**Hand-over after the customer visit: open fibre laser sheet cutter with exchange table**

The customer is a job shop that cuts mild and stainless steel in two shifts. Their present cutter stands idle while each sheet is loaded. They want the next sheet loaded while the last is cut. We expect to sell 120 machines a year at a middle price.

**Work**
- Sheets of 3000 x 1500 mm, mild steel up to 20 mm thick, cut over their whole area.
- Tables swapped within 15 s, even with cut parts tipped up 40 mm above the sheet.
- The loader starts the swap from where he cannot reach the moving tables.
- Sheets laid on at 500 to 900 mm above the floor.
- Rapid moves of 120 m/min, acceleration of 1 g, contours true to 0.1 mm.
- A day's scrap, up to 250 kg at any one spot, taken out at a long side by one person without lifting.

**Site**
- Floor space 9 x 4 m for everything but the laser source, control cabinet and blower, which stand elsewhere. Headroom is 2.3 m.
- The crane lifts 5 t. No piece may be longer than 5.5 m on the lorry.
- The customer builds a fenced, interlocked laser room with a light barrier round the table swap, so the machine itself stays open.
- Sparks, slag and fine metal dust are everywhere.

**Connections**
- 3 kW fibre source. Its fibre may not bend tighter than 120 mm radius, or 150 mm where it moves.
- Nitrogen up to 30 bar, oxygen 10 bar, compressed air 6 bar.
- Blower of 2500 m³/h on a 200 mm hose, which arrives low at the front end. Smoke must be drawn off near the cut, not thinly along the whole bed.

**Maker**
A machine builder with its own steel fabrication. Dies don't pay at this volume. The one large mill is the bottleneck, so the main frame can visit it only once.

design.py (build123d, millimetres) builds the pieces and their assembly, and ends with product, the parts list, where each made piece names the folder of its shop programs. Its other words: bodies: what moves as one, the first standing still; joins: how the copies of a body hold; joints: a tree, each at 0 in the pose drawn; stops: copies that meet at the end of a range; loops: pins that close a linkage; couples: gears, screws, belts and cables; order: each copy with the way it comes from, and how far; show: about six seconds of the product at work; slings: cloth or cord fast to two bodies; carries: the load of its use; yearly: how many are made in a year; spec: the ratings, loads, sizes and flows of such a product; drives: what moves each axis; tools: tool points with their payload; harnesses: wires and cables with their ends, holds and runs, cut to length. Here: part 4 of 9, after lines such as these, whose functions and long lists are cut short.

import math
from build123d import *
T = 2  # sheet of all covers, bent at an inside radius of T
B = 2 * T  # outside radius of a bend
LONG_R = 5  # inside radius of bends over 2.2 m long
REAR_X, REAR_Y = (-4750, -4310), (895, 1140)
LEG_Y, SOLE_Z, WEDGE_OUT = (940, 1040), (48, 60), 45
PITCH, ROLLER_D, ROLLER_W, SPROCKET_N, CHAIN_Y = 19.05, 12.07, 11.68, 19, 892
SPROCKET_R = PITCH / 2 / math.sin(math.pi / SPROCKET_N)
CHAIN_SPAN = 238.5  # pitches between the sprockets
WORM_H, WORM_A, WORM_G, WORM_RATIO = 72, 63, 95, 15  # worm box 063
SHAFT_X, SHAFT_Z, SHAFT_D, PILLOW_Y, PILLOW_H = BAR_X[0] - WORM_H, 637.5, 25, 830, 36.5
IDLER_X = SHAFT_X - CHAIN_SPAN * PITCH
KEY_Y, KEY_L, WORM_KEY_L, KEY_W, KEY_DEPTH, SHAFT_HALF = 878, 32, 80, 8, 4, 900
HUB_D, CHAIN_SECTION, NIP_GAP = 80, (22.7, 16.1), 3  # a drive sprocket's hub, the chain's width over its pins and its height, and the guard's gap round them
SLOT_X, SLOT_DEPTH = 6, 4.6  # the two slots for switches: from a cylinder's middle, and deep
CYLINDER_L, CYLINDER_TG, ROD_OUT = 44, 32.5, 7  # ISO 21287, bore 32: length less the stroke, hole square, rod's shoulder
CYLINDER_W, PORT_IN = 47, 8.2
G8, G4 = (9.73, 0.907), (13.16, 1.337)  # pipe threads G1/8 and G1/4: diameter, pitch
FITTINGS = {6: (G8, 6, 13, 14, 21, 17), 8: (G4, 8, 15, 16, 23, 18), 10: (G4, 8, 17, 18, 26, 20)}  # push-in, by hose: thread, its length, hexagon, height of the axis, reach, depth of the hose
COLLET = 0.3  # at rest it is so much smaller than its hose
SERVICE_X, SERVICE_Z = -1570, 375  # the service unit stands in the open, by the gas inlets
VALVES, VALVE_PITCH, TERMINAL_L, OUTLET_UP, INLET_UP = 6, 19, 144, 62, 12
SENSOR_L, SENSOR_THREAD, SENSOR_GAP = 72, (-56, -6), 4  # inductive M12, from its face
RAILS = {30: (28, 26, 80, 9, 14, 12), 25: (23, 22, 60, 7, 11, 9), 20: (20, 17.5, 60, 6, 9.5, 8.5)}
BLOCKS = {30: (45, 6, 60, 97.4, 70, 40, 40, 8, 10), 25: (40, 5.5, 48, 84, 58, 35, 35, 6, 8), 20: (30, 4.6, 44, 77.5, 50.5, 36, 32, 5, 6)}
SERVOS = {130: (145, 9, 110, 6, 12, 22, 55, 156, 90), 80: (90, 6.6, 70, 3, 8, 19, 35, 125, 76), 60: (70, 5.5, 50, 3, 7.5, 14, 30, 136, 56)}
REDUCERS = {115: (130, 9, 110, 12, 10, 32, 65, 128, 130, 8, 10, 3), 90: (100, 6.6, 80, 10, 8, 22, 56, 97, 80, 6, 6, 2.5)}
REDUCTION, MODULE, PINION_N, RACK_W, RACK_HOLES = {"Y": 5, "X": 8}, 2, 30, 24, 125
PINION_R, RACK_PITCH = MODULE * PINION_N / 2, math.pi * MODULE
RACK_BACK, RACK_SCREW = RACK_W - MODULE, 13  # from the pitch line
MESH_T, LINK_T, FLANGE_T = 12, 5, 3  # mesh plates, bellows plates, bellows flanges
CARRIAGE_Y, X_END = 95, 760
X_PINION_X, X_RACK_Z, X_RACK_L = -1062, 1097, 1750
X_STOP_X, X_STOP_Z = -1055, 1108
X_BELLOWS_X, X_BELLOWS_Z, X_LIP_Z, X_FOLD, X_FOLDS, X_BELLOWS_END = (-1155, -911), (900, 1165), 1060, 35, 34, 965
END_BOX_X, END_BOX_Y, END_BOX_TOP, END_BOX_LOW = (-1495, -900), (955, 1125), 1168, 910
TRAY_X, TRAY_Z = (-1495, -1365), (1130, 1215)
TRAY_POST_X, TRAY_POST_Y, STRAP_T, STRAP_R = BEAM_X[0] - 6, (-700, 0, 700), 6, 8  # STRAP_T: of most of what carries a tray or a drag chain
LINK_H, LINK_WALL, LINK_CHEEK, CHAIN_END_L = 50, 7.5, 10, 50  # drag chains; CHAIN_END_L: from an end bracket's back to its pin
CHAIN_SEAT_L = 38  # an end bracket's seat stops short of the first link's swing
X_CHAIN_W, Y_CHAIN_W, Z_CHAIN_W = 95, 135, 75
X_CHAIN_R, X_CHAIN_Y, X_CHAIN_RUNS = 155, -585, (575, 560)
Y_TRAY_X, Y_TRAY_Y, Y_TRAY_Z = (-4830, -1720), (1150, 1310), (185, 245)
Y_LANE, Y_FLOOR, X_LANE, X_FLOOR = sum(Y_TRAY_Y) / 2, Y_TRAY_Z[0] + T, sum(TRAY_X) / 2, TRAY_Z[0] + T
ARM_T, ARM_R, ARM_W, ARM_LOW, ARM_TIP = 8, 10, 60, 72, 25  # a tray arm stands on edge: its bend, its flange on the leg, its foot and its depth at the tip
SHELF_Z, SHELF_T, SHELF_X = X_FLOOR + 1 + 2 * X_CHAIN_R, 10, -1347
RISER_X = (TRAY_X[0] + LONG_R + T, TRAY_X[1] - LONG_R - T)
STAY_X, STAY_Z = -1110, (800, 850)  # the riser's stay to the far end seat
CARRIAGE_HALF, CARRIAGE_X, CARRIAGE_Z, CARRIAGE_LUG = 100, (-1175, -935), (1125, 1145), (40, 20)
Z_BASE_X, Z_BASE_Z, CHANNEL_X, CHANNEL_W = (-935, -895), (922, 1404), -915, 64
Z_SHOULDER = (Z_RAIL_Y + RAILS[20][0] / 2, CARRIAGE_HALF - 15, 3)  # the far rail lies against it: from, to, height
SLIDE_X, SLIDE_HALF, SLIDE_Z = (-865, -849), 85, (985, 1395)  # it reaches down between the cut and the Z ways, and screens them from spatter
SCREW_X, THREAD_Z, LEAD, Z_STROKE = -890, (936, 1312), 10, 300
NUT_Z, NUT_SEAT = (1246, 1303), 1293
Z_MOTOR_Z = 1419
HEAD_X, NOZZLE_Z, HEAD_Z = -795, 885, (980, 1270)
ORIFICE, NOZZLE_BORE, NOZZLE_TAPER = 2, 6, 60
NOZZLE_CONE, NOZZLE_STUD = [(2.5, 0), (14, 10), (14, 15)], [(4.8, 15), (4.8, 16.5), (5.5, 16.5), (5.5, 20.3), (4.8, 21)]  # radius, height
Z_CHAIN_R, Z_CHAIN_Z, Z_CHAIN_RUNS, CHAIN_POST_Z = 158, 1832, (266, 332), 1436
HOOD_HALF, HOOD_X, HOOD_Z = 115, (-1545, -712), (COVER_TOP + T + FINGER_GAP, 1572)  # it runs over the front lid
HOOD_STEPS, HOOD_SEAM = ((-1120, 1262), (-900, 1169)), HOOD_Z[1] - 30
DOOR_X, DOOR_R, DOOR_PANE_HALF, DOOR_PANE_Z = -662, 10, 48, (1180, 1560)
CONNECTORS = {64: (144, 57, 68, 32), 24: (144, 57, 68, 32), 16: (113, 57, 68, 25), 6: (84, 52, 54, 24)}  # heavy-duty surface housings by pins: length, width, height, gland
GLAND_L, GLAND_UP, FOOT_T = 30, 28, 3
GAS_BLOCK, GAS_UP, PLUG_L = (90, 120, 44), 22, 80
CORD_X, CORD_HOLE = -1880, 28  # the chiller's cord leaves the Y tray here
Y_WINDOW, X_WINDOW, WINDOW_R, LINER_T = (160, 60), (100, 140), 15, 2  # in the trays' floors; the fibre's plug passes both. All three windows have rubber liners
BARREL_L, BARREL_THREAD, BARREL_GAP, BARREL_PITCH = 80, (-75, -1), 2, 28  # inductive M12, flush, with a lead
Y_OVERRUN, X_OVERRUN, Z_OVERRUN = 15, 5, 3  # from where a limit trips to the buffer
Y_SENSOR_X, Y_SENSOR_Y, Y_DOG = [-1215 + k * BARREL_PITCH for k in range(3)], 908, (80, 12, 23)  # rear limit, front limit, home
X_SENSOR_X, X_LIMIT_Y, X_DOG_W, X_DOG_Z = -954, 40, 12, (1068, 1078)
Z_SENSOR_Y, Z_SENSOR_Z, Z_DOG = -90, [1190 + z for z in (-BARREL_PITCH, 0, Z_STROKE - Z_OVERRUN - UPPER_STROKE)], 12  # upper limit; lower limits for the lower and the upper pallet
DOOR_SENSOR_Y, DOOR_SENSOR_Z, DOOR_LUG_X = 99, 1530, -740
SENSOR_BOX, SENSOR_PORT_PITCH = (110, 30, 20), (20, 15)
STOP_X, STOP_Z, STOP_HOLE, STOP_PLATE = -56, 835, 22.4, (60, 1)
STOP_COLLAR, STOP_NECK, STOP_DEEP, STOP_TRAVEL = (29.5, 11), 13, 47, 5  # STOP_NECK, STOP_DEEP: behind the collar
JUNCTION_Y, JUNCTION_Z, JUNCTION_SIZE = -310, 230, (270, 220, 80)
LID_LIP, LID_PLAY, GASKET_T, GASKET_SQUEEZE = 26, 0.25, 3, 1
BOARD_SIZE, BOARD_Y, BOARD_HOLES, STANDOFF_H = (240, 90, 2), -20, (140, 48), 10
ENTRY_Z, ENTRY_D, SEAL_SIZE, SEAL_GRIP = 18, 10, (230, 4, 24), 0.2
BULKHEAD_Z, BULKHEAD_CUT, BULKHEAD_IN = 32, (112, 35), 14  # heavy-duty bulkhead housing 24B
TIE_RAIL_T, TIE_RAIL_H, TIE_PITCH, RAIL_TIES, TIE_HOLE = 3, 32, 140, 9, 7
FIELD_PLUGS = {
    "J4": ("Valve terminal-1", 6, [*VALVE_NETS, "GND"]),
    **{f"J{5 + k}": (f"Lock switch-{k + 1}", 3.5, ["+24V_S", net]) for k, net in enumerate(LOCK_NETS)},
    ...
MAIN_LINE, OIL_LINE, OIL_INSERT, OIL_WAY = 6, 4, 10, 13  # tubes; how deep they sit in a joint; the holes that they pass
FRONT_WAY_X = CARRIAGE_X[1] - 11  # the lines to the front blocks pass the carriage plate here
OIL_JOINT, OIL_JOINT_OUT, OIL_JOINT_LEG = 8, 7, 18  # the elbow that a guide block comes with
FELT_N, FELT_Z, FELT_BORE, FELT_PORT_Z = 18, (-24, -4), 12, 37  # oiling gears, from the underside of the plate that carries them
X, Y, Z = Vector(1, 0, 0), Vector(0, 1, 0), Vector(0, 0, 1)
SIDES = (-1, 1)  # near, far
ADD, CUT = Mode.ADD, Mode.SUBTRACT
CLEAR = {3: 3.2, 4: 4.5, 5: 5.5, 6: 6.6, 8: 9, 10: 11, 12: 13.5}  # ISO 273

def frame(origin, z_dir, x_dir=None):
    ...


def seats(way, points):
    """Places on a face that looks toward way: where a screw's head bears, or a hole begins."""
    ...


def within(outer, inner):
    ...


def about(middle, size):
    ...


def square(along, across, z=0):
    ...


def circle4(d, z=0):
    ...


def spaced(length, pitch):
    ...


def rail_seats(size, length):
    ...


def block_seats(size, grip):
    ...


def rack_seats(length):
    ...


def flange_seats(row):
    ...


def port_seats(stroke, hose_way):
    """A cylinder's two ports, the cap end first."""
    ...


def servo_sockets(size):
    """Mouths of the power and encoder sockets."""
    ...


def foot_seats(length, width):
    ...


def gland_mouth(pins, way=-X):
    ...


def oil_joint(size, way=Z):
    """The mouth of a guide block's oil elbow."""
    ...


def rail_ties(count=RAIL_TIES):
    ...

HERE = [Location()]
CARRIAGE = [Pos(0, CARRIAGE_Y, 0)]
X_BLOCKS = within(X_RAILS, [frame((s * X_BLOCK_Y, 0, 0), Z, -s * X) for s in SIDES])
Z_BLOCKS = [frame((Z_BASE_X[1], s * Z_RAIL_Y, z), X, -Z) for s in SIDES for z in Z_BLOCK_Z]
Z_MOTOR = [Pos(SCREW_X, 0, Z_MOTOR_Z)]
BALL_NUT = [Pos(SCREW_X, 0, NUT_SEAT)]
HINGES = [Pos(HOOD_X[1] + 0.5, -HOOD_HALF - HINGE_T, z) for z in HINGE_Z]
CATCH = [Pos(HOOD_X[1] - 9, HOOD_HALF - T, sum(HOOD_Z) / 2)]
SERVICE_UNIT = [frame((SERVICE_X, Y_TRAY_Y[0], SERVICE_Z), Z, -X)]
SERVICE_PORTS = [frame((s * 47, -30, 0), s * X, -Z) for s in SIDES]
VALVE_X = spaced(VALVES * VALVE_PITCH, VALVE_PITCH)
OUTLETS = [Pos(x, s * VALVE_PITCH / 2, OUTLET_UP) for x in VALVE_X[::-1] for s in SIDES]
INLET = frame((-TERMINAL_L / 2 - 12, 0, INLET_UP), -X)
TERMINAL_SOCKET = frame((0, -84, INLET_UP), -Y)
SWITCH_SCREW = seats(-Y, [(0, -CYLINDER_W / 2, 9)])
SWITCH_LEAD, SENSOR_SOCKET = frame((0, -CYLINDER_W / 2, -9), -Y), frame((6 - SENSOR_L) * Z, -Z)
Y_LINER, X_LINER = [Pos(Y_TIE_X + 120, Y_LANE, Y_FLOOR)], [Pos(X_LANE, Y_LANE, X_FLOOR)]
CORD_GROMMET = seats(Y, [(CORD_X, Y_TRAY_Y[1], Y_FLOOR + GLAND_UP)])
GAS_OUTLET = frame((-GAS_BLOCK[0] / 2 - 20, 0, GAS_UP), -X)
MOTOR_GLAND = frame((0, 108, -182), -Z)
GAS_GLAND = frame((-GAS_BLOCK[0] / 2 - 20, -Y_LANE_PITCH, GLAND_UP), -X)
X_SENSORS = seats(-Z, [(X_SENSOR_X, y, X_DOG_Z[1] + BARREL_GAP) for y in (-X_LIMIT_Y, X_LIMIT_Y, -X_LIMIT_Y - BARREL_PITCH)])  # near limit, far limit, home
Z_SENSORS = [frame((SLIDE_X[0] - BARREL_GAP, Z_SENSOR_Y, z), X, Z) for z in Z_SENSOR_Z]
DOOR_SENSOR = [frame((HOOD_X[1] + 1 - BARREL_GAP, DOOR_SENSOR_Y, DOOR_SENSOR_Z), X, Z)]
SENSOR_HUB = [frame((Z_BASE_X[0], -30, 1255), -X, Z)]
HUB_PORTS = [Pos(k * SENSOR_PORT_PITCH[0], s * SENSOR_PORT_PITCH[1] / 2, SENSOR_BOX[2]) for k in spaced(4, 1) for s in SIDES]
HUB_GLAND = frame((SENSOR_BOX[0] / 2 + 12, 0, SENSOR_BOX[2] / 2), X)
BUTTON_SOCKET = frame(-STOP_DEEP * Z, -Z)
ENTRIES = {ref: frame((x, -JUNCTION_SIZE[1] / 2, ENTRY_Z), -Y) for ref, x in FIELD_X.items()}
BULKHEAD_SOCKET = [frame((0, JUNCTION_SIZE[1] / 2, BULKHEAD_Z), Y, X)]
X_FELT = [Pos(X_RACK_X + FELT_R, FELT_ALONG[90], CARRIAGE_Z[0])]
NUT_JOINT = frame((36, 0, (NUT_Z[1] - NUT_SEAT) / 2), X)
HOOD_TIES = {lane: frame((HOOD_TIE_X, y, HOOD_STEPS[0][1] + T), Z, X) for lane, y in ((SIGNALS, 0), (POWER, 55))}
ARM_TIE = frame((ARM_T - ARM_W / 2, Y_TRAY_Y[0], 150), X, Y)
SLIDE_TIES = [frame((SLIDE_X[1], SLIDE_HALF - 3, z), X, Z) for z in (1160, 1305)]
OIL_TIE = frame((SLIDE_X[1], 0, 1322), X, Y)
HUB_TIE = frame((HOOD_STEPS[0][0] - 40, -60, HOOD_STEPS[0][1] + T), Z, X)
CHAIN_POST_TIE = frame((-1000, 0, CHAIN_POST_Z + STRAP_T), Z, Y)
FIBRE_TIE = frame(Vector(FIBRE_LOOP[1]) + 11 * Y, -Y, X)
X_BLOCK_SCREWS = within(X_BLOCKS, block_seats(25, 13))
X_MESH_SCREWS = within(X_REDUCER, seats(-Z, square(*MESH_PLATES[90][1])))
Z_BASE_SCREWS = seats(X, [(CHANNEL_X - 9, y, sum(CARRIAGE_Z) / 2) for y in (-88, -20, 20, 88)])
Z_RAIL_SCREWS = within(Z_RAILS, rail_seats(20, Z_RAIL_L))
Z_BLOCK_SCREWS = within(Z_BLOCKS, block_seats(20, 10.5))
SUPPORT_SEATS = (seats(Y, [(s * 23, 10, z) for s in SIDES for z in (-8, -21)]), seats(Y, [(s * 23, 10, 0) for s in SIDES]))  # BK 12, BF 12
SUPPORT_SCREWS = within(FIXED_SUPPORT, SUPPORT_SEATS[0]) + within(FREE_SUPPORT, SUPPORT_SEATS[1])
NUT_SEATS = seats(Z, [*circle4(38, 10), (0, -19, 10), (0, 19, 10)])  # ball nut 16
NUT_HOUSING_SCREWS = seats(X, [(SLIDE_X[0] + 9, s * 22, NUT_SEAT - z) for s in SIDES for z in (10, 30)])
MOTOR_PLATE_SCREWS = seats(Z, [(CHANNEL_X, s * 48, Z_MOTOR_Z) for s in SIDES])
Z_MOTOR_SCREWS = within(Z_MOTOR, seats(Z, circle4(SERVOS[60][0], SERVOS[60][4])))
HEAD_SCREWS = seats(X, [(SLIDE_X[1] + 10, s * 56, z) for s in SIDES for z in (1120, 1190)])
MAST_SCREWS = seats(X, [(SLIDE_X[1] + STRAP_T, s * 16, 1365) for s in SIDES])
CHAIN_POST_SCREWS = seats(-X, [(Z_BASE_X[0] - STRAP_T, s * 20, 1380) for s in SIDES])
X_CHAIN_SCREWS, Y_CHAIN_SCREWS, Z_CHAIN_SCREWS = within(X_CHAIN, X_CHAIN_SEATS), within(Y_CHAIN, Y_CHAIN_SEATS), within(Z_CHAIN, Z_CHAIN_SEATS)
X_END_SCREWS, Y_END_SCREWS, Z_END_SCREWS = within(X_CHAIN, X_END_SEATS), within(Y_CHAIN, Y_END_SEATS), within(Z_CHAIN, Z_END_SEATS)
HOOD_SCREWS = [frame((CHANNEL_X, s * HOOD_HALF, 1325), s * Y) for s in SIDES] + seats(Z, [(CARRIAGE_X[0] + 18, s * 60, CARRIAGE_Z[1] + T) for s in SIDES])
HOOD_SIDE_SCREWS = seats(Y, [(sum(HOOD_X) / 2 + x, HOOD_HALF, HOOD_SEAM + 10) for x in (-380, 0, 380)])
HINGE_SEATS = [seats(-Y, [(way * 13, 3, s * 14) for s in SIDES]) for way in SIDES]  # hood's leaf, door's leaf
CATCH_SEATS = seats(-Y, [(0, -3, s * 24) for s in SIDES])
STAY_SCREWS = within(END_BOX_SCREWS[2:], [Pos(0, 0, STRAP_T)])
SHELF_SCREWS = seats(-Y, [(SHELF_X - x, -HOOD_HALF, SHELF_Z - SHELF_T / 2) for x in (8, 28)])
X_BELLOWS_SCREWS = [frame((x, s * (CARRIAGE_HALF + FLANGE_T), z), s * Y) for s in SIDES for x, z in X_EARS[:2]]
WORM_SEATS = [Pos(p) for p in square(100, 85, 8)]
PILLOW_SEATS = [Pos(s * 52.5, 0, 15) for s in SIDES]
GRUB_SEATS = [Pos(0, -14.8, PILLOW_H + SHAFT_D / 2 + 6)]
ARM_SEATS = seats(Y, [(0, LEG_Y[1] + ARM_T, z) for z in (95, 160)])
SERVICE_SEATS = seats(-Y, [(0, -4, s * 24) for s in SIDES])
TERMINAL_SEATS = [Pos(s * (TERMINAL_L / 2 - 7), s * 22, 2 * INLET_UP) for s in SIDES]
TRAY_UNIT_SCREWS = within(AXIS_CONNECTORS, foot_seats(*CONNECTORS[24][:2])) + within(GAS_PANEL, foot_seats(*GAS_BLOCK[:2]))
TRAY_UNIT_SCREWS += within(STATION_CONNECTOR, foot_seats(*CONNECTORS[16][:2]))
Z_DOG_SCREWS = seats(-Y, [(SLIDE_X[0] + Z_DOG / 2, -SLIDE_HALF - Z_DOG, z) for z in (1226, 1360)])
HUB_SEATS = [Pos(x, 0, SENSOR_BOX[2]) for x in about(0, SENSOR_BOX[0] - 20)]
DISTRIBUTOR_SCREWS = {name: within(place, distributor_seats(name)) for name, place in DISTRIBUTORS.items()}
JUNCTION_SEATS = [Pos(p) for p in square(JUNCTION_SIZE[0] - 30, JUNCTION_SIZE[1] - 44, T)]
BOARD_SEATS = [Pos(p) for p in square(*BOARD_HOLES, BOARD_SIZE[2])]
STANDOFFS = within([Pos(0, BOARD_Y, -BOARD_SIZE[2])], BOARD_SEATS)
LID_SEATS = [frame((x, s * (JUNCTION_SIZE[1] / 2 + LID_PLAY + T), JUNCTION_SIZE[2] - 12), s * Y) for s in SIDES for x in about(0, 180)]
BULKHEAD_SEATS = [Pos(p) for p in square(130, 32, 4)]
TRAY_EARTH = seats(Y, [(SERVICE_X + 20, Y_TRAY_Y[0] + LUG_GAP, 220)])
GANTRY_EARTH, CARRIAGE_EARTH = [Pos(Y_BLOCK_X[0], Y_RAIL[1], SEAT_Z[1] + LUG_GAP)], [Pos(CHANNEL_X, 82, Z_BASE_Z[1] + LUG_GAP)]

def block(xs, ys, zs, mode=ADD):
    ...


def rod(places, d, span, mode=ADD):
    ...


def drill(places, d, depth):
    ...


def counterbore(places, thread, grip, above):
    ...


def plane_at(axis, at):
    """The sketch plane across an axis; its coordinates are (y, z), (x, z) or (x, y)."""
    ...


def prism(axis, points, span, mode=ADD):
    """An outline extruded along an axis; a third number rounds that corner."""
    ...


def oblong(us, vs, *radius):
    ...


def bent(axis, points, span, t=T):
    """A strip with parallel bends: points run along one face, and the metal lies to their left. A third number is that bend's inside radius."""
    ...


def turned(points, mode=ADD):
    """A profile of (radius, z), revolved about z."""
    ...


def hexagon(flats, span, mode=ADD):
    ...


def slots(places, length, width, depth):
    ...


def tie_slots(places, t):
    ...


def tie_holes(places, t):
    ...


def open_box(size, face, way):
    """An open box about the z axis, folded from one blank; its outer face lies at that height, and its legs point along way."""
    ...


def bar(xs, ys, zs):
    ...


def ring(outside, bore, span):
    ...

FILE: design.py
def make_riser_stay():
    (low, top), root, tip = STAY_Z, END_BOX_Y[1], Y_TRAY_Y[1]
    with BuildPart() as stay:  # leads the Y drag chain's pull into the end seat
        bent(X, [(root, top), (root, low, STRAP_R), (tip, low)], (RISER_X[1], STAY_X), STRAP_T)
        prism(Z, [(STAY_X, root + 40), (STAY_X, tip), (RISER_X[1] + 30, tip)], STAY_Z, CUT)
        drill(STAY_SCREWS, CLEAR[6], STRAP_T)
    return stay.part


def make_air_bracket():
    (x0, x1), heel, low, top = about(SERVICE_X, 80), Y_TRAY_X[1] - 140, Y_TRAY_Z[0] + 10, SERVICE_Z + 40
    with BuildPart() as bracket:
        prism(Y, [(heel, low), (x1, low, 10), (x1, top, 10), (x0, top, 10), (heel, Y_TRAY_Z[1])], (Y_TRAY_Y[0] - STRAP_T, Y_TRAY_Y[0]))
        drill(within(SERVICE_UNIT, SERVICE_SEATS), 5, 2 * STRAP_T)
        drill(TRAY_EARTH, 6, 2 * STRAP_T)
    return bracket.part


def make_y_chain_tray():
    (y0, y1), (z0, z1) = Y_TRAY_Y, Y_TRAY_Z
    with BuildPart() as tray:
        bent(X, [(y0, z1), (y0, z0, LONG_R), (y1, z0, LONG_R), (y1, z1)], Y_TRAY_X)
        prism(Z, oblong(about(Y_LINER[0].position.X, Y_WINDOW[0]), about(Y_LANE, Y_WINDOW[1]), WINDOW_R), (z0, Y_FLOOR), CUT)  # fibre and water come up here
        for y in Y_TRAY_Y:  # the station connector lies across the floor's end
            block((Y_TRAY_X[0], REAR_X[0]), about(y, 2 * (LONG_R + B)), Y_TRAY_Z, CUT)
        drill(CORD_GROMMET, CORD_HOLE, T)
        drill(TRAY_UNIT_SCREWS, 3.3, FOOT_T + T)
        drill(Y_END_SCREWS, CLEAR[4], T)
    return tray.part

def make_tray_arm():
    root, tip, top, across = LEG_Y[1], Y_TRAY_Y[1], Y_TRAY_Z[0], about(0, ARM_W)
    with BuildPart() as arm:  # a gusset with a flange, which bears a step on the tray
        bent(Z, [(across[0], tip), (across[0], root, ARM_R), (across[1], root)], (ARM_LOW, top), ARM_T)
        prism(X, [(root + 50, ARM_LOW), (tip, ARM_LOW), (tip, top - ARM_TIP)], across, CUT)
        drill(ARM_SEATS, CLEAR[8], ARM_T)
        tie_slots([ARM_TIE], ARM_T)
    return arm.part


# Carriage and Z slide
def make_carriage_plate():
    with BuildPart() as plate:
        block(CARRIAGE_X, about(0, 2 * CARRIAGE_HALF), CARRIAGE_Z)
        for s in SIDES:  # lugs that meet the buffers
            block(about(X_STOP_X, CARRIAGE_LUG[0]), (s * (CARRIAGE_HALF - CARRIAGE_LUG[1]), s * CARRIAGE_HALF), (X_STOP_Z - 8, CARRIAGE_Z[0]))
        rod([Pos(X_PINION_X, 0, 0)], 72, CARRIAGE_Z, CUT)
        counterbore(X_BLOCK_SCREWS[:8], 6, 13, 10)  # square block 25
        drill(X_MESH_SCREWS, 6, MESH_T + 20)
        drill(Z_BASE_SCREWS, 8, 34)
        drill(X_BELLOWS_SCREWS, 5, 16)
        drill(HOOD_SCREWS, 6, T + 20)
        drill(X_SENSORS, 12, BARREL_L)  # sensor M12 x 1
        rod(X_FELT, 10, (0, FELT_PORT_Z), CUT)
        rod(within(X_BLOCKS[:2], [oil_joint(25)]), OIL_WAY, about(0, 50), CUT)
        rod([Pos(FRONT_WAY_X, 0, 0)], OIL_WAY, CARRIAGE_Z, CUT)
    return plate.part


def make_z_base():
    low, high = about(HOOD_SCREWS[0].position.Z, 40)  # ears for the hood
    half = [(CARRIAGE_HALF, Z_BASE_Z[0]), (CARRIAGE_HALF, low, 10), (HOOD_HALF - T, low), (HOOD_HALF - T, high), (CARRIAGE_HALF, high, 10), (CARRIAGE_HALF, Z_BASE_Z[1])]
    with BuildPart() as base:
        prism(X, half + [(-y, *rest) for y, *rest in half[::-1]], (Z_BASE_X[0], Z_BASE_X[1] + Z_SHOULDER[2]))
        for ys in ((-HOOD_HALF, Z_SHOULDER[0]), (Z_SHOULDER[1], HOOD_HALF)):
            block((Z_BASE_X[1], SLIDE_X[0]), ys, Z_BASE_Z, CUT)
        block((CHANNEL_X, Z_BASE_X[1]), about(0, CHANNEL_W), Z_BASE_Z, CUT)
        counterbore(X_BLOCK_SCREWS[8:], 6, 13, 40)  # square block 25
        counterbore(Z_BASE_SCREWS, 8, 11, 40)
        drill(Z_RAIL_SCREWS, 5, 24)  # rail bed 20
        drill(SUPPORT_SCREWS, 6, 55)  # BK 12 and BF 12 base
        drill(MOTOR_PLATE_SCREWS, 8, 34)
        drill(CHAIN_POST_SCREWS, 6, STRAP_T + 20)
        drill(X_BELLOWS_SCREWS, 5, 16)
        drill(HOOD_SCREWS + CARRIAGE_EARTH, 6, 18)
        drill(Z_SENSORS, 12, BARREL_L)  # sensor M12 x 1
        drill(within(SENSOR_HUB, HUB_SEATS), 4, 34)
        drill(DISTRIBUTOR_SCREWS["X distributor"], 5, 30)
    return base.part


def make_z_motor_plate():
    span = (Z_BASE_Z[1], Z_MOTOR_Z)
    with BuildPart() as plate:
        block((Z_BASE_X[0], SCREW_X + 35), about(0, 120), span)
        drill(Z_MOTOR, SERVOS[60][2], 15)  # servo 60, H7
        drill(Z_MOTOR_SCREWS, 5, 25)
        drill(MOTOR_PLATE_SCREWS, CLEAR[8], 15)
    return plate.part


def make_z_slide():
    with BuildPart() as slide:
        prism(X, oblong(about(0, 2 * SLIDE_HALF), SLIDE_Z, 5), SLIDE_X)
        counterbore(Z_BLOCK_SCREWS, 5, 10.5, 10)  # square block 20
        counterbore(NUT_HOUSING_SCREWS, 6, 9, 10)
        drill(HEAD_SCREWS + MAST_SCREWS, 6, 26)
        drill(DISTRIBUTOR_SCREWS["Z distributor"], 5, 30)
        drill(Z_DOG_SCREWS, 5, 24)
        rod(within(Z_BLOCKS, [oil_joint(20)]) + within(BALL_NUT, [NUT_JOINT]), OIL_WAY, about(0, 50), CUT)
        tie_holes([*SLIDE_TIES, OIL_TIE, OIL_TIE * Rot(0, 0, 180)], SLIDE_X[1] - SLIDE_X[0])
    return slide.part


def make_nut_housing():
    with BuildPart() as housing:
        block((SCREW_X - 22, SLIDE_X[0]), about(0, 58), (NUT_SEAT - 40, NUT_SEAT))
        drill(BALL_NUT, 28, 40)  # nut housing 16, H7
        drill(within(BALL_NUT, NUT_SEATS), 5, 23)
        drill(NUT_HOUSING_SCREWS, 6, 23)
    return housing.part


def make_chain_post():
    x, top = HEAD_X - 2 * Z_CHAIN_R + LINK_H / 2, Z_CHAIN_Z - Z_CHAIN_RUNS[0] + CHAIN_SEAT_L
    with BuildPart() as post:  # holds the Z drag chain's fixed end
        bent(Y, [(Z_BASE_X[0], 1360), *[(at, CHAIN_POST_Z + STRAP_T, STRAP_R) for at in (Z_BASE_X[0], x + STRAP_T)], (x + STRAP_T, top)], about(0, 70), STRAP_T)
        drill(CHAIN_POST_SCREWS, CLEAR[6], STRAP_T)
        drill(Z_CHAIN_SCREWS, 6, 20)
        tie_slots([CHAIN_POST_TIE], STRAP_T)
    return post.part


def make_chain_mast():
    foot, head, top = SLIDE_X[1] + STRAP_T, HEAD_X - LINK_H / 2, Z_CHAIN_Z - Z_CHAIN_RUNS[1] + CHAIN_SEAT_L
    with BuildPart() as mast:  # carries the Z drag chain's moving end
        bent(Y, [(foot, 1345), (foot, 1405, STRAP_R), (head, 1455, STRAP_R), (head, top)], about(0, 56), STRAP_T)
        drill(MAST_SCREWS, CLEAR[6], STRAP_T)
        drill(Z_END_SCREWS, 6, 20)
    return mast.part


def make_nozzle():
    with BuildPart() as nozzle:  # M11 x 1
        turned([(ORIFICE / 2, 0), *NOZZLE_CONE, *NOZZLE_STUD, (NOZZLE_BORE / 2, NOZZLE_STUD[-1][1]), (NOZZLE_BORE / 2, ORIFICE + (NOZZLE_BORE - ORIFICE) / 2 / math.tan(math.radians(NOZZLE_TAPER / 2))), (ORIFICE / 2, ORIFICE)])
    return nozzle.part


# Hood
def hood_steps():
    """The hood's sides pass over the gantry."""
    x, z, ((xa, za), (xb, zb)) = HOOD_X[0], HOOD_Z[0], HOOD_STEPS
    prism(Y, [(x, z), (xb, z), (xb, zb), (xa, zb), (xa, za), (x, za)], about(0, 2 * HOOD_HALF), CUT)
    drill(HOOD_SCREWS[:2], CLEAR[6], T)


def make_hood():
    z0, z1 = HOOD_Z
    with BuildPart() as hood:
        bent(X, [(HOOD_HALF - T, HOOD_SEAM), (HOOD_HALF - T, z1), (-HOOD_HALF, z1), (-HOOD_HALF, z0)], HOOD_X)
        hood_steps()
        for x in (HEAD_X, HEAD_X - 2 * Z_CHAIN_R - 10):  # the Z drag chain passes
            prism(Z, oblong(about(x, 105), about(0, 90), 5), (z1 - T, z1), CUT)
        prism(Y, oblong(about(X_LANE, X_CHAIN_W + 2), (SHELF_Z - SHELF_T, 1490)), (-HOOD_HALF, 0), CUT)  # the X drag chain's bracket enters on its shelf
        prism(Y, oblong((TRAY_X[0], SHELF_X), (1452, 1508), 5), (-HOOD_HALF, 0), CUT)
        drill(SHELF_SCREWS, CLEAR[4], T)
        drill(within(HINGES, HINGE_SEATS[0]), 2.8, 6)
        drill(HOOD_SIDE_SCREWS, 3.3, 2 * T)
    return hood.part


def make_hood_side():
    with BuildPart() as side:  # comes off for the wiring
        block(HOOD_X, (HOOD_HALF - T, HOOD_HALF), (HOOD_Z[0], HOOD_Z[1] - B))
        hood_steps()
        drill(HOOD_SIDE_SCREWS, 4.5, T)
        drill(within(CATCH, CATCH_SEATS), 2.8, 6)
    return side.part


def make_hood_back():
    (xa, za), (_, zb) = HOOD_STEPS
    with BuildPart() as back:
        bent(Y, [(HOOD_X[0], HOOD_Z[1] - B), (HOOD_X[0], za), (xa, za), (xa, CARRIAGE_Z[1] + T), (CARRIAGE_X[0] + 4, CARRIAGE_Z[1] + T)], about(0, 2 * (HOOD_HALF - T)))
        for s in SIDES:  # the foot stands between the bellows
            block((CARRIAGE_X[0], xa + T), (s * (CARRIAGE_HALF - 4), s * HOOD_HALF), (CARRIAGE_Z[1], zb), CUT)
        drill(HOOD_SCREWS[2:], CLEAR[6], T)
        block((HOOD_X[0], xa), (HOOD_HALF - 2 * T, HOOD_HALF), (HOOD_SEAM, HOOD_Z[1]), CUT)  # for the hood's short leg
        tie_slots([*HOOD_TIES.values(), HUB_TIE], T)
    return back.part


def make_chain_shelf():
    wall, span = CARRIAGE_Y - HOOD_HALF + T, (SHELF_Z - SHELF_T, SHELF_Z)
    with BuildPart() as shelf:  # drives the X drag chain's moving end
        block((HOOD_X[0] + T, SHELF_X), (wall, wall + 20), span)
        block(about(X_LANE, X_CHAIN_W), (X_CHAIN_Y + X_CHAIN_RUNS[1] - CHAIN_SEAT_L, wall), span)
        drill(X_CHAIN_SCREWS, 6, 20)
        drill(within(CARRIAGE, SHELF_SCREWS), 4, 14)
    return shelf.part


def make_fibre_lug():
    x, y, z = FIBRE_TIE.position
    with BuildPart() as lug:  # stands on the hood's floor, and holds the fibre's loop
        prism(Y, [(u, v, *[5] * (v > z)) for u, v in oblong(about(x, 40), (HOOD_STEPS[0][1] + T, z + 16))], (y, y + TIE_RAIL_T))
        tie_slots([FIBRE_TIE], TIE_RAIL_T)
    return lug.part


def make_hood_door():
    x = HOOD_X[1] + 1
    with BuildPart() as door:
        bent(Z, [(x, -HOOD_HALF), (DOOR_X, -HOOD_HALF, DOOR_R - T), (DOOR_X, HOOD_HALF, DOOR_R - T), (x, HOOD_HALF), (x, HOOD_HALF - 20)], (HOOD_Z[0], HOOD_Z[1] - T))
        prism(X, oblong(about(0, 2 * DOOR_PANE_HALF), DOOR_PANE_Z, 6), (DOOR_X - T, DOOR_X), CUT)
        drill(within(HINGES, HINGE_SEATS[1]), 2.8, 6)
    return door.part


def make_door_cap():
    x = HOOD_X[1] + 1
    with BuildPart() as cap:
        prism(Z, [(x, -HOOD_HALF), (DOOR_X, -HOOD_HALF, DOOR_R), (DOOR_X, HOOD_HALF, DOOR_R), (x, HOOD_HALF)], (HOOD_Z[1] - T, HOOD_Z[1]))
    return cap.part


def make_door_pane():
    return bar((DOOR_X - T - 6, DOOR_X - T), about(0, 2 * DOOR_PANE_HALF + 30), (DOOR_PANE_Z[0] - 15, DOOR_PANE_Z[1] + 8))


# Sensor dogs, junction box and cable rails

def make_y_dog():
    return bar(about(0, Y_DOG[0]), about(0, Y_DOG[1]), (0, Y_DOG[2]))


def make_x_dog():
    """Reaches in from an end plate, under the folded bellows."""
    return bar(about(X_SENSOR_X, X_DOG_W), (X_END + X_LIMIT_Y - X_OVERRUN, X_BELLOWS_END), X_DOG_Z)


def make_z_dog():
    with BuildPart() as dog:  # covers the sensors within the stroke; a limit trips where it leaves one
        block((SLIDE_X[0], SLIDE_X[0] + Z_DOG), (-SLIDE_HALF - Z_DOG, -SLIDE_HALF), (Z_SENSOR_Z[0] + Z_OVERRUN, Z_SENSOR_Z[1] + Z_STROKE - Z_OVERRUN))
        drill(Z_DOG_SCREWS, CLEAR[5], Z_DOG)
    return dog.part


def make_interlock_lug():
    with BuildPart() as lug:  # hangs from the hood's roof
        prism(X, [(DOOR_SENSOR_Y - 22, HOOD_Z[1] - T), *oblong((DOOR_SENSOR_Y - 22, DOOR_SENSOR_Y + 10), (DOOR_SENSOR_Z - 14, 0), 5)[:2], (DOOR_SENSOR_Y + 10, HOOD_Z[1] - T)], (DOOR_LUG_X, DOOR_LUG_X + LINK_T))
        drill(DOOR_SENSOR, 12, BARREL_L)  # sensor M12 x 1
    return lug.part


def tie_strip(count):
    with BuildPart() as strip:  # welded on edge
        prism(Y, [(x, z, *[5] * (z > 0)) for x, z in oblong(about(0, (count - 1) * TIE_PITCH + 40), (0, TIE_RAIL_H))], about(0, TIE_RAIL_T))
        tie_slots(rail_ties(count), TIE_RAIL_T)
    return strip.part


def make_tie_rail():
    return tie_strip(RAIL_TIES)


def make_tie_lug():
    return tie_strip(1)


def make_junction_box():
    with BuildPart() as box:
        open_box(JUNCTION_SIZE, 0, Z)
        drill(JUNCTION_SEATS, CLEAR[5], T)
        rod(STANDOFFS, 4.2, (0, T), CUT)
        drill(ENTRIES.values(), ENTRY_D, T)
        prism(Y, oblong(about(0, BULKHEAD_CUT[0]), about(BULKHEAD_Z, BULKHEAD_CUT[1]), 2), (0, JUNCTION_SIZE[1]), CUT)  # heavy-duty housing 24B
        drill(within(BULKHEAD_SOCKET, BULKHEAD_SEATS) + LID_SEATS, 3.3, 8)
    return box.part


def make_junction_lid():
    with BuildPart() as lid:
        open_box((*[side + 2 * (LID_PLAY + T) for side in JUNCTION_SIZE[:2]], LID_LIP), JUNCTION_SIZE[2] + GASKET_T - GASKET_SQUEEZE + T, -Z)
        drill(LID_SEATS, CLEAR[4], T)
    return lid.part


def make_lid_gasket():
    low = JUNCTION_SIZE[2] - GASKET_SQUEEZE
    with BuildPart() as gasket:  # the box's rim presses into it
        for less, mode in ((T, ADD), (24, CUT)):
            prism(Z, oblong(about(0, JUNCTION_SIZE[0] - less), about(0, JUNCTION_SIZE[1] - less), 2), (low, low + GASKET_T), mode)
    return gasket.part


def make_cable_seal():
    (long, thick, wide), wall = SEAL_SIZE, T - JUNCTION_SIZE[1] / 2
    with BuildPart() as seal:  # behind the wall's holes: it grips each cable, and keeps it off the sheet's edge
        prism(Y, oblong(about(0, long), about(ENTRY_Z, wide), 3), (wall, wall + thick))
        for ref, (_, d, _) in FIELD_PLUGS.items():
            drill([ENTRIES[ref]], d - SEAL_GRIP, T + thick)
    return seal.part


def make_distribution_board():
    with BuildPart() as board:
        block(about(0, BOARD_SIZE[0]), about(0, BOARD_SIZE[1]), (0, BOARD_SIZE[2]))
        drill(BOARD_SEATS, CLEAR[3], BOARD_SIZE[2])
    return board.part


# Bought units, at their catalogue sizes
def rail_section(size, play):
    w, h = RAILS[size][0] / 2 + play, RAILS[size][1]
    waist = 0.365 * RAILS[size][0] + play
    half = [(w, -play), (w, 0.45 * h), (waist, 0.58 * h), (waist, 0.68 * h), (w, 0.8 * h), (w, 0.95 * h + play), (w - 0.05 * h, h + play)]
    return half + [(-y, z) for y, z in half[::-1]]


def make_rail(size, length):
    _, high, _, hole, head, sink = RAILS[size]
    with BuildPart() as rail:
        prism(X, rail_section(size, 0), about(0, length))
        drill(rail_seats(size, length), hole, high)
        rod(rail_seats(size, length), head, (0, sink), CUT)
    return rail.part


def make_guide_block(size, oil_way=Z):
    high, gap, wide, length, steel, _, _, thread, deep = BLOCKS[size]
    with BuildPart() as guide:
        block(about(0, steel), about(0, wide), (gap, high))
        block(about(0, length), about(0, wide - 2), (gap, high - 2))  # end caps with wipers
        prism(X, rail_section(size, 0.15), about(0, length), CUT)
        drill(block_seats(size, 0), thread, deep)
        mouth = [oil_joint(size, oil_way)]
        rod(mouth, OIL_JOINT, (-OIL_JOINT_LEG - OIL_JOINT / 2, 0))
        rod(seats(-X, [oil_joint(size).position - OIL_JOINT_LEG * Z]), 6, (0, OIL_JOINT_OUT))
        drill(mouth, OIL_LINE - COLLET, OIL_INSERT)
    return guide.part


def make_rack(length, gap_at=0):
    """Pitch line on the x axis, teeth toward +y."""
    slope, root = math.tan(math.radians(20)), -1.25 * MODULE
    count = int(length / RACK_PITCH)
    gaps = [x for k in range(-count, count) if abs(x := gap_at + k * RACK_PITCH) < length / 2 - RACK_PITCH / 2]
    teeth = [(x + s * (RACK_PITCH / 4 + slope * y), y) for x in gaps for s, y in ((-1, MODULE), (-1, root), (1, root), (1, MODULE))]
    with BuildPart() as rack:
        prism(Z, [(length / 2, -RACK_BACK), (-length / 2, -RACK_BACK), (-length / 2, MODULE), *teeth, (length / 2, MODULE)], (0, RACK_W))
        counterbore(rack_seats(length), 6, RACK_W, 7)
    return rack.part


def make_servo_case(size):
    bolts, hole, spigot, spigot_h, plate, shaft, _, body, encoder = SERVOS[size]
    with BuildPart() as case:
        block(about(0, size), about(0, size), (0.3 * encoder - body, 0))
        chamfer(case.edges().filter_by(Axis.Z), 0.06 * size)
        block(about(0, encoder), about(0, encoder), (-body, 0.3 * encoder - body))
        rod(flange_seats(SERVOS[size]), 2 * hole, (0, body), CUT)  # room for the screws
        rod(HERE, spigot, (0, spigot_h))
        drill(flange_seats(SERVOS[size]), hole, plate)
        rod(servo_sockets(size), 0.2 * size, (-0.2 * size, 0))
        rod(HERE, shaft + 0.2, (-0.8 * body, spigot_h), CUT)
    return case.part


def make_servo_shaft(size):
    shaft, out, body = SERVOS[size][5:8]
    return ring(shaft, 0, (-0.75 * body, out))  # plain, for a clamp hub


def make_reducer_case(size):
    bolts, hole, spigot, spigot_h, plate, shaft, _, body, servo, thread, _, _ = REDUCERS[size]
    with BuildPart() as case:
        block(about(0, size), about(0, size), (-plate, 0))
        block(about(0, max(size, servo)), about(0, max(size, servo)), (-body, 2.5 * thread + 6 - body))
        chamfer(case.edges().filter_by(Axis.Z), 0.05 * size)
        rod(HERE, bolts - 2 * hole, (-body, 0))
        rod(HERE, spigot, (0, spigot_h))
        drill(flange_seats(REDUCERS[size]), hole, plate)
        rod(HERE, SERVOS[servo][2], (-body, 7 - body), CUT)
        drill(seats(-Z, circle4(SERVOS[servo][0], -body)), thread, 2 * thread)
        rod(HERE, shaft + 0.2, (-body, spigot_h), CUT)
        rod(HERE, 40.4, (-body, SERVOS[servo][6] + 6 - body), CUT)
    return case.part


def make_reducer_shaft(size):
    spigot_h, _, shaft, out, body, servo, _, key, key_up = REDUCERS[size][3:]
    with BuildPart() as output:
        rod(HERE, shaft, (SERVOS[servo][6] + 6 - body, out))
        block(about(0, key), (0, shaft / 2 + key_up), (spigot_h + 6, out - 4))
    return output.part


def make_reducer_hub(size):
    body, servo = REDUCERS[size][7:9]
    return ring(40, SERVOS[servo][5], (8 - body, SERVOS[servo][6] + 5.5 - body))


def make_ball_screw():
    low, high = THREAD_Z
    with BuildPart() as screw:  # screw end 12 above, a journal of 10 below
        turned([(0, low - 11), (5, low - 11), (5, low), (8, low), (8, high), (6, high), (6, high + 46), (5, high + 46), (5, high + 62), (0, high + 62)])
    return screw.part


def make_ball_nut():
    with BuildPart() as nut:
        rod(HERE, 48, (0, NUT_Z[1] - NUT_SEAT))
        block(about(0, 40), about(0, 48), (0, NUT_Z[1] - NUT_SEAT), Mode.INTERSECT)
        rod(HERE, 28, (NUT_Z[0] - NUT_SEAT, 0))
        rod(HERE, 16.4, about(0, 100), CUT)
        drill(NUT_SEATS, CLEAR[5], 10)
        rod([NUT_JOINT], OIL_JOINT, (-18, 0))
        drill([NUT_JOINT], OIL_LINE - COLLET, OIL_INSERT)
    return nut.part


def support(span, bore, screws):
    with BuildPart() as housing:
        block(about(0, 60), (CHANNEL_X - SCREW_X, 10), span)
        block(about(0, 35), (10, 18), span)
        rod(HERE, bore, span, CUT)
        drill(screws, CLEAR[6], 35)
    return housing.part


def make_fixed_support():
    return support((-32, -2), 19.9, SUPPORT_SEATS[0])


def make_free_support():
    return support((-10, 10), 26.06, SUPPORT_SEATS[1])


def make_coupling():
    waves = [p for k in range(4) for p in ((20, 14 + 4 * k), (15, 14 + 4 * k), (15, 16 + 4 * k), (20, 16 + 4 * k))]
    with BuildPart() as coupling:
        turned([(5, 0), (20, 0), *waves, (20, 44), (7, 44), (7, 30), (12, 30), (12, 14), (5, 14)])
    return coupling.part


def make_worm_case():
    worm = [frame((-WORM_G, 0, WORM_H + WORM_A), X, Z)]
    output = seats(Y, [(0, 0, WORM_H)])
    with BuildPart() as case:
        prism(Y, oblong(about(0, 144), (0, 174), 12), about(0, 63))
        block(about(0, 144), about(0, 103), (0, 8))
        rod(output, 80, about(0, 108))
        rod(worm, 60, (0, 30))
        rod(worm, 140, (0, 10))  # IEC 90 B14 input
        rod(worm, 95, (0, 4), CUT)
        rod(worm, 32, (0, 6), CUT)
        rod(worm, 36.4, (5.9, 160.1), CUT)
        drill(within(worm, seats(Z, circle4(115, 10))), CLEAR[8], 10)
        rod(output, 40.4, about(0, 108), CUT)
        rod(output, 91, about(0, 27), CUT)
        drill(WORM_SEATS, 8.5, 8)
    return case.part


def make_worm_wheel():
    output = seats(Y, [(0, 0, WORM_H)])
    with BuildPart() as wheel:
        rod(output, 40, about(0, 112))
        rod(output, 89, about(0, 26))
        rod(output, SHAFT_D, about(0, 112), CUT)
        block((0, SHAFT_D / 2 + 3.3), about(0, 112), about(WORM_H, 8), CUT)
    return wheel.part


def make_worm():
    with BuildPart() as worm:
        rod(HERE, 36, (6, 160))
        rod(HERE, 24, (6, 52), CUT)
        block(about(0, 8), (0, 15.3), (6, 52), CUT)
    return worm.part


def make_pallet_motor_case():
    with BuildPart() as case:
        with BuildSketch(Plane.XY.offset(-47)):
            Circle(76)
            with PolarLocations(80, 24):
                Rectangle(14, 3)
        extrude(amount=-166)
        rod(HERE, 140, (-47, 0))
        rod(HERE, 174, (-340, -213))  # cowl over brake and fan
        rod(HERE, 95, (0, 3))
        block(about(0, 98), (70, 134), (-157, -59))  # terminal box
        rod([MOTOR_GLAND], 24, (-GLAND_L, 0))
        drill(seats(Z, circle4(115)), 8, 14)
        rod(HERE, 24.2, (-270, 3), CUT)
    return case.part


def make_pallet_motor_shaft():
    with BuildPart() as shaft:
        rod(HERE, 24, (-265, 50))
        block(about(0, 8), (0, 15), (8, 46))
    return shaft.part


def make_pillow_block():
    axis = seats(Y, [(0, 0, PILLOW_H)])
    with BuildPart() as housing:
        prism(Z, oblong(about(0, 140), about(0, 38), 11), (0, 15))
        prism(Y, [(-38, 10), (38, 10), (34, PILLOW_H), (-34, PILLOW_H)], about(0, 27))
        rod(axis, 69, about(0, 27))
        rod(axis, 33.8, about(0, 40), CUT)
        for s in SIDES:  # the insert's seals
            rod(axis, 46, (s * 8.5, s * 20), CUT)
        slots(PILLOW_SEATS, 18, 13, 15)
    return housing.part


def make_pillow_ring():
    axis = seats(Y, [(0, 0, PILLOW_H)])
    with BuildPart() as inner:
        rod(axis, 33.7, (-19.8, 14.3))
        rod(axis, SHAFT_D, about(0, 40), CUT)
        drill(GRUB_SEATS, 6, 10)
    return inner.part


def sprocket_teeth():
    seat = 0.505 * ROLLER_D
    with BuildSketch() as disc:
        Circle(SPROCKET_R + 4.3)
        with PolarLocations(SPROCKET_R, SPROCKET_N):
            Circle(seat, mode=CUT)
            Polygon((-0.45 * seat, -0.85 * seat), (6, -9.8), (6, 9.8), (-0.45 * seat, 0.85 * seat), align=None, mode=CUT)
    extrude(disc.sketch, amount=11.1 / 2, both=True)


def make_drive_sprocket():
    with BuildPart() as sprocket:
        sprocket_teeth()
        rod(HERE, HUB_D, (0, 29.5))
        rod(HERE, SHAFT_D, about(0, 60), CUT)
        block((0, SHAFT_D / 2 + 3.3), about(0, 8), about(0, 60), CUT)
        rod(seats(-X, [(0, 0, 18)]), 8, (0, 40), CUT)
    return sprocket.part


def make_idler_sprocket():
    with BuildPart() as sprocket:
        sprocket_teeth()
        rod(HERE, 40, about(0, 12))
        rod(HERE, 24.1, about(0, 12), CUT)
    return sprocket.part


def make_roller_chain():
    span, count = SHAFT_X - IDLER_X, round(2 * CHAIN_SPAN + SPROCKET_N)

    def pin(k):
        """From the top of the drive sprocket, along the upper run."""
        way, k = (1, k) if k < count / 2 else (-1, k - count / 2)
        turn = max(k - CHAIN_SPAN, 0) * 2 * math.pi / SPROCKET_N
        return (way * (span / 2 - min(k, CHAIN_SPAN) * PITCH - SPROCKET_R * math.sin(turn)), 0, way * SPROCKET_R * math.cos(turn))

    with BuildPart() as chain:
        for s in SIDES:  # straight side plates, drawn out to the pins' heads
            with BuildSketch(plane_at(Y, s * ROLLER_W / 2)):
                SlotCenterToCenter(span, 2 * SPROCKET_R + CHAIN_SECTION[1])
                SlotCenterToCenter(span, 2 * SPROCKET_R - CHAIN_SECTION[1], mode=CUT)
            extrude(amount=(CHAIN_SECTION[0] - ROLLER_W) / 2, dir=s * Y)
        rod(seats(Y, [pin(k) for k in range(count)]), ROLLER_D, about(0, ROLLER_W))
    return chain.part


def make_key(length):
    with BuildPart() as key:
        with BuildSketch():
            SlotOverall(length, KEY_W, rotation=90)
        extrude(amount=7)
    return key.part


def sensor_slot(x, span, mode=ADD):
    """The T-slot of a cylinder, in which a switch clamps itself with its screw."""
    for width, depth in ((5, 0), (6.4, 1.2)):
        block(about(x, width), (depth - CYLINDER_W / 2, SLOT_DEPTH - CYLINDER_W / 2), span, mode)


def make_cylinder_body(stroke):
    length = CYLINDER_L + stroke
    with BuildPart() as body:
        prism(Z, oblong(about(0, CYLINDER_W), about(0, CYLINDER_W), 4.7), (0, length))
        drill(seats(Z, square(CYLINDER_TG, CYLINDER_TG, length)), 5.1, length)
        drill(seats(-Z, square(CYLINDER_TG, CYLINDER_TG)), 6, 12)
        rod(HERE, 12.2, (16, length), CUT)
        rod(HERE, 32, (16, 28 + stroke), CUT)
        drill(port_seats(stroke, Y), G8[0], 7.5)  # G1/8 ports
        drill(port_seats(stroke, Y), 4, 13)
        rod([Pos(-12, 0, 0)], 4, (PORT_IN, length - PORT_IN), CUT)  # from each port to its side of the piston
        for s in SIDES:
            sensor_slot(s * SLOT_X, (0, length), CUT)
    return body.part


def make_cylinder_rod(stroke):
    top = CYLINDER_L + stroke + ROD_OUT
    with BuildPart() as piston:
        rod(HERE, 12, (16, top))
        rod(HERE, 31.8, (16, 28))
        drill([Pos(0, 0, top)], 8, 14)
    return piston.part


def make_lock_switch():
    with BuildPart() as switch:
        sensor_slot(0, about(0, 26))
        drill(SWITCH_SCREW, 1.5, 2)  # its own clamping screw
    return switch.part


def make_fitting(hose, ways, sleeve=0):
    """A push-in elbow or tee; its stud points to -z, and the hoses come along ways. With a sleeve, a union nut clamps the hose on it."""
    (thread, _), stud_l, flats, up, reach, insert = FITTINGS[hose]
    arms = [frame((0, 0, up), way) for way in ways]
    with BuildPart() as fitting:
        rod(HERE, thread, (-stud_l, up))
        hexagon(flats, (0, 5))
        rod(arms, flats - 0.2, (-flats / 2, reach - 2.5))
        rod(arms, hose + 4, (0, reach))  # release collar
        rod(arms, hose - COLLET, (reach - insert, reach), CUT)
        if sleeve:
            rod(arms, sleeve, (0, reach))
            with BuildSketch(*[Plane(way).offset(reach - 10) for way in arms]):
                RegularPolygon(flats / 2, 6, major_radius=False)
                Circle(hose / 2, mode=CUT)
            extrude(amount=10)
        rod(arms, 0.65 * hose, (-hose / 2, reach), CUT)
        rod(HERE, 0.6 * hose, (-stud_l, up), CUT)
    return fitting.part


def make_straight_fitting(hose):
    (thread, _), stud_l, flats, _, reach, insert = FITTINGS[hose]
    with BuildPart() as fitting:
        rod(HERE, thread, (-stud_l, reach))
        hexagon(flats, (0, reach - 8))
        rod(HERE, hose - COLLET, (reach - insert, reach), CUT)
        rod(HERE, hose - 2, (-stud_l, reach), CUT)
    return fitting.part

def make_service_unit():
    with BuildPart() as service:  # filter-regulator with gauge, and lubricator
        block(about(0, 94), about(-30, 40), about(0, 28))
        rod([Pos(s * 27, -30, 0) for s in SIDES], 33.6, (-88, 0))  # bowls
        rod([Pos(-27, -30, 0)], 28.8, (0, 68))  # knob
        rod([Pos(27, -30, 0)], 16, (0, 36))  # drip dome
        rod(seats(-Y, [(-27, -49, 0)]), 40, (0, 24))  # gauge
        block(about(0, 13.2), (-4, 0), about(0, 61.2))  # bracket
        block(about(0, 4), (-30, 0), about(0, 24))
        drill(SERVICE_PORTS, G4[0], 9)
        drill(SERVICE_PORTS, 6, 47)
        drill(SERVICE_SEATS, CLEAR[5], 4)
    return service.part


def make_dump_valve():
    knob = [frame((0, 0, 28), Y, X)]
    with BuildPart() as valve:
        rod(HERE, G4[0], (-8, 0))
        hexagon(17, (0, 8))
        prism(Z, oblong(about(0, 30), about(0, 30), 3), (8, 48))
        rod(knob, 28, (0, 27))
        with Locations(knob[0] * Pos(0, 0, 33)):
            Box(8, 38, 12)  # handle
        rod(seats(X, [(0, 33, 40)]), 6, about(0, 8), CUT)  # for a padlock
        drill([Pos(0, 0, 48)], G4[0], 9)
        rod(HERE, 6, (-8, 48), CUT)
    return valve.part


def make_valve_terminal():
    base = 2 * INLET_UP
    with BuildPart() as terminal:
        block(about(0, TERMINAL_L), about(0, 58), (0, base))
        block(about(0, VALVES * VALVE_PITCH), (-78, -29), (0, base))  # wiring channel
        block(about(0, 31), (TERMINAL_SOCKET.position.Y, -78), about(INLET_UP, 12.5))  # D-sub 9
        with Locations(*[(x, 0, base) for x in VALVE_X]):
            Box(VALVE_PITCH - 1, 66, 27, align=(Align.CENTER, Align.CENTER, Align.MIN))
            with Locations((0, -53, 0)):
                Box(VALVE_PITCH - 2, 40, 24, align=(Align.CENTER, Align.CENTER, Align.MIN))  # pilot and coil
        rod(OUTLETS, 12, (-12, 0))
        rod([INLET], 15, (-12, 0))
        rod(seats(X, [(TERMINAL_L / 2, s * 19, INLET_UP) for s in SIDES]), 15, (0, 22))  # silencers with throttles, which set the cylinders' speed
        drill(OUTLETS, 6 - COLLET, FITTINGS[6][5])
        drill([INLET], 8 - COLLET, FITTINGS[8][5])
        drill(TERMINAL_SEATS, CLEAR[5], base)
    return terminal.part


def footed(length, width, height):
    prism(Z, oblong(about(0, length), about(0, width), 4), (0, height))
    prism(Z, oblong(about(0, length + 24), about(0, width), 4), (0, FOOT_T))
    drill(foot_seats(length, width), CLEAR[5], FOOT_T)


def make_connector(pins):
    length, width, height, gland = CONNECTORS[pins]
    rows = spaced(4 * 6, 6) if pins > 24 else about(0, 19.5)
    with BuildPart() as housing:
        footed(length, width, height - 12)
        prism(Z, oblong(about(0, length - 24), about(0, 43), 4), (0, height))
        pin_insert(length - 32, height, pins, rows)
        rod([gland_mouth(pins)], gland, (-GLAND_L, 0))
        if pins > 6:
            rod([gland_mouth(pins, X)], 20, (-GLAND_L, 0))
    return housing.part


def pin_insert(length, top, pins, rows):
    """The cabinet's cable plugs onto these."""
    block(about(0, length), about(0, 34), (top - 14, top), CUT)
    rod([Pos(x, y, top - 14) for x in spaced(pins / len(rows) * 7, 6.7) for y in rows], 2.5, (0, 10))
    for s in SIDES:  # the PE contacts stand higher, so they make first and break last
        block((s * (length / 2 - 2), s * length / 2), about(0, 10), (top - 14, top - 1))


def make_bulkhead_connector():
    with BuildPart() as housing:
        prism(Z, oblong(about(0, 140), about(0, 43), 4), (0, 4))
        prism(Z, oblong(about(0, 120), about(0, 43), 4), (0, 27))
        prism(Z, oblong(about(0, BULKHEAD_CUT[0] - 2), about(0, BULKHEAD_CUT[1] - 1), 2), (-BULKHEAD_IN, 0))  # the insert's terminals
        pin_insert(112, 27, 24, about(0, 19.5))
        drill(BULKHEAD_SEATS, CLEAR[4], 4)
    return housing.part


def make_gas_panel():
    length, _, height = GAS_BLOCK
    with BuildPart() as panel:
        footed(*GAS_BLOCK)
        rod([Pos(24, s * 35, height) for s in SIDES], 36, (0, 55))  # solenoids
        block((-42, 0), about(0, 50), (height, height + 80))  # proportional valve
        rod([GAS_OUTLET, GAS_GLAND], 16, (-20, 0))
        with BuildSketch(Plane(GAS_OUTLET)):  # union nut
            RegularPolygon(FITTINGS[10][2] / 2, 6, major_radius=False)
        extrude(amount=-10)
        drill([GAS_OUTLET], 10 - COLLET, FITTINGS[10][5])
        rod([GAS_OUTLET], 7.5, (-FITTINGS[10][5], 0))  # sleeve
        drill([GAS_OUTLET], 6, 20)
        rod([Pos(-24, 42, height)], 18, (0, 40))  # relief valve
        drill(seats(X, [(length / 2, s * 35, GAS_UP) for s in SIDES]), G4[0], 12.5)  # G1/4 ports for oxygen and nitrogen
    return panel.part


def make_sensor():
    with BuildPart() as barrel:
        rod(HERE, 10.6, (9 - SENSOR_L, 0))
        rod(HERE, 12, SENSOR_THREAD)
        rod(HERE, 12, (-SENSOR_L, 10 - SENSOR_L))  # M12 male
        rod([SENSOR_SOCKET], 9.6, (0, 6), CUT)
    return barrel.part


def make_barrel_sensor():
    with BuildPart() as barrel:
        rod(HERE, 10.6, (-BARREL_L, 0))
        rod(HERE, 12, BARREL_THREAD)
    return barrel.part


def make_sensor_box():
    with BuildPart() as box:
        prism(Z, oblong(about(0, SENSOR_BOX[0]), about(0, SENSOR_BOX[1]), 4), (0, SENSOR_BOX[2]))
        rod([HUB_GLAND], 12, (-12, 0))
        drill(HUB_PORTS, 8, 7)  # M8 female
        drill(HUB_SEATS, CLEAR[4], SENSOR_BOX[2])
    return box.part


def make_button_body():
    with BuildPart() as body:
        rod(HERE, STOP_COLLAR[0], (0, STOP_COLLAR[1]))
        fillet(body.edges().group_by(Axis.Z)[-1], 1.2)
        rod(HERE, 22, (-STOP_NECK, 0))  # 22 device
        rod(HERE, 20, (4 - STOP_DEEP, 0))  # contacts
        rod([BUTTON_SOCKET], 12, (-4, 6))  # M12 male
        rod([BUTTON_SOCKET], 9.6, (0, 6), CUT)
        rod(HERE, 18.3, (-STOP_TRAVEL, 3), CUT)
        rod(HERE, 15.3, (3, STOP_COLLAR[1]), CUT)
    return body.part


def make_stop_body():
    with BuildPart() as body:
        add(make_button_body())
        rod(HERE, STOP_PLATE[0], (-STOP_PLATE[1], 0))
        rod(HERE, 18.3, (-STOP_TRAVEL, 3), CUT)
    return body.part
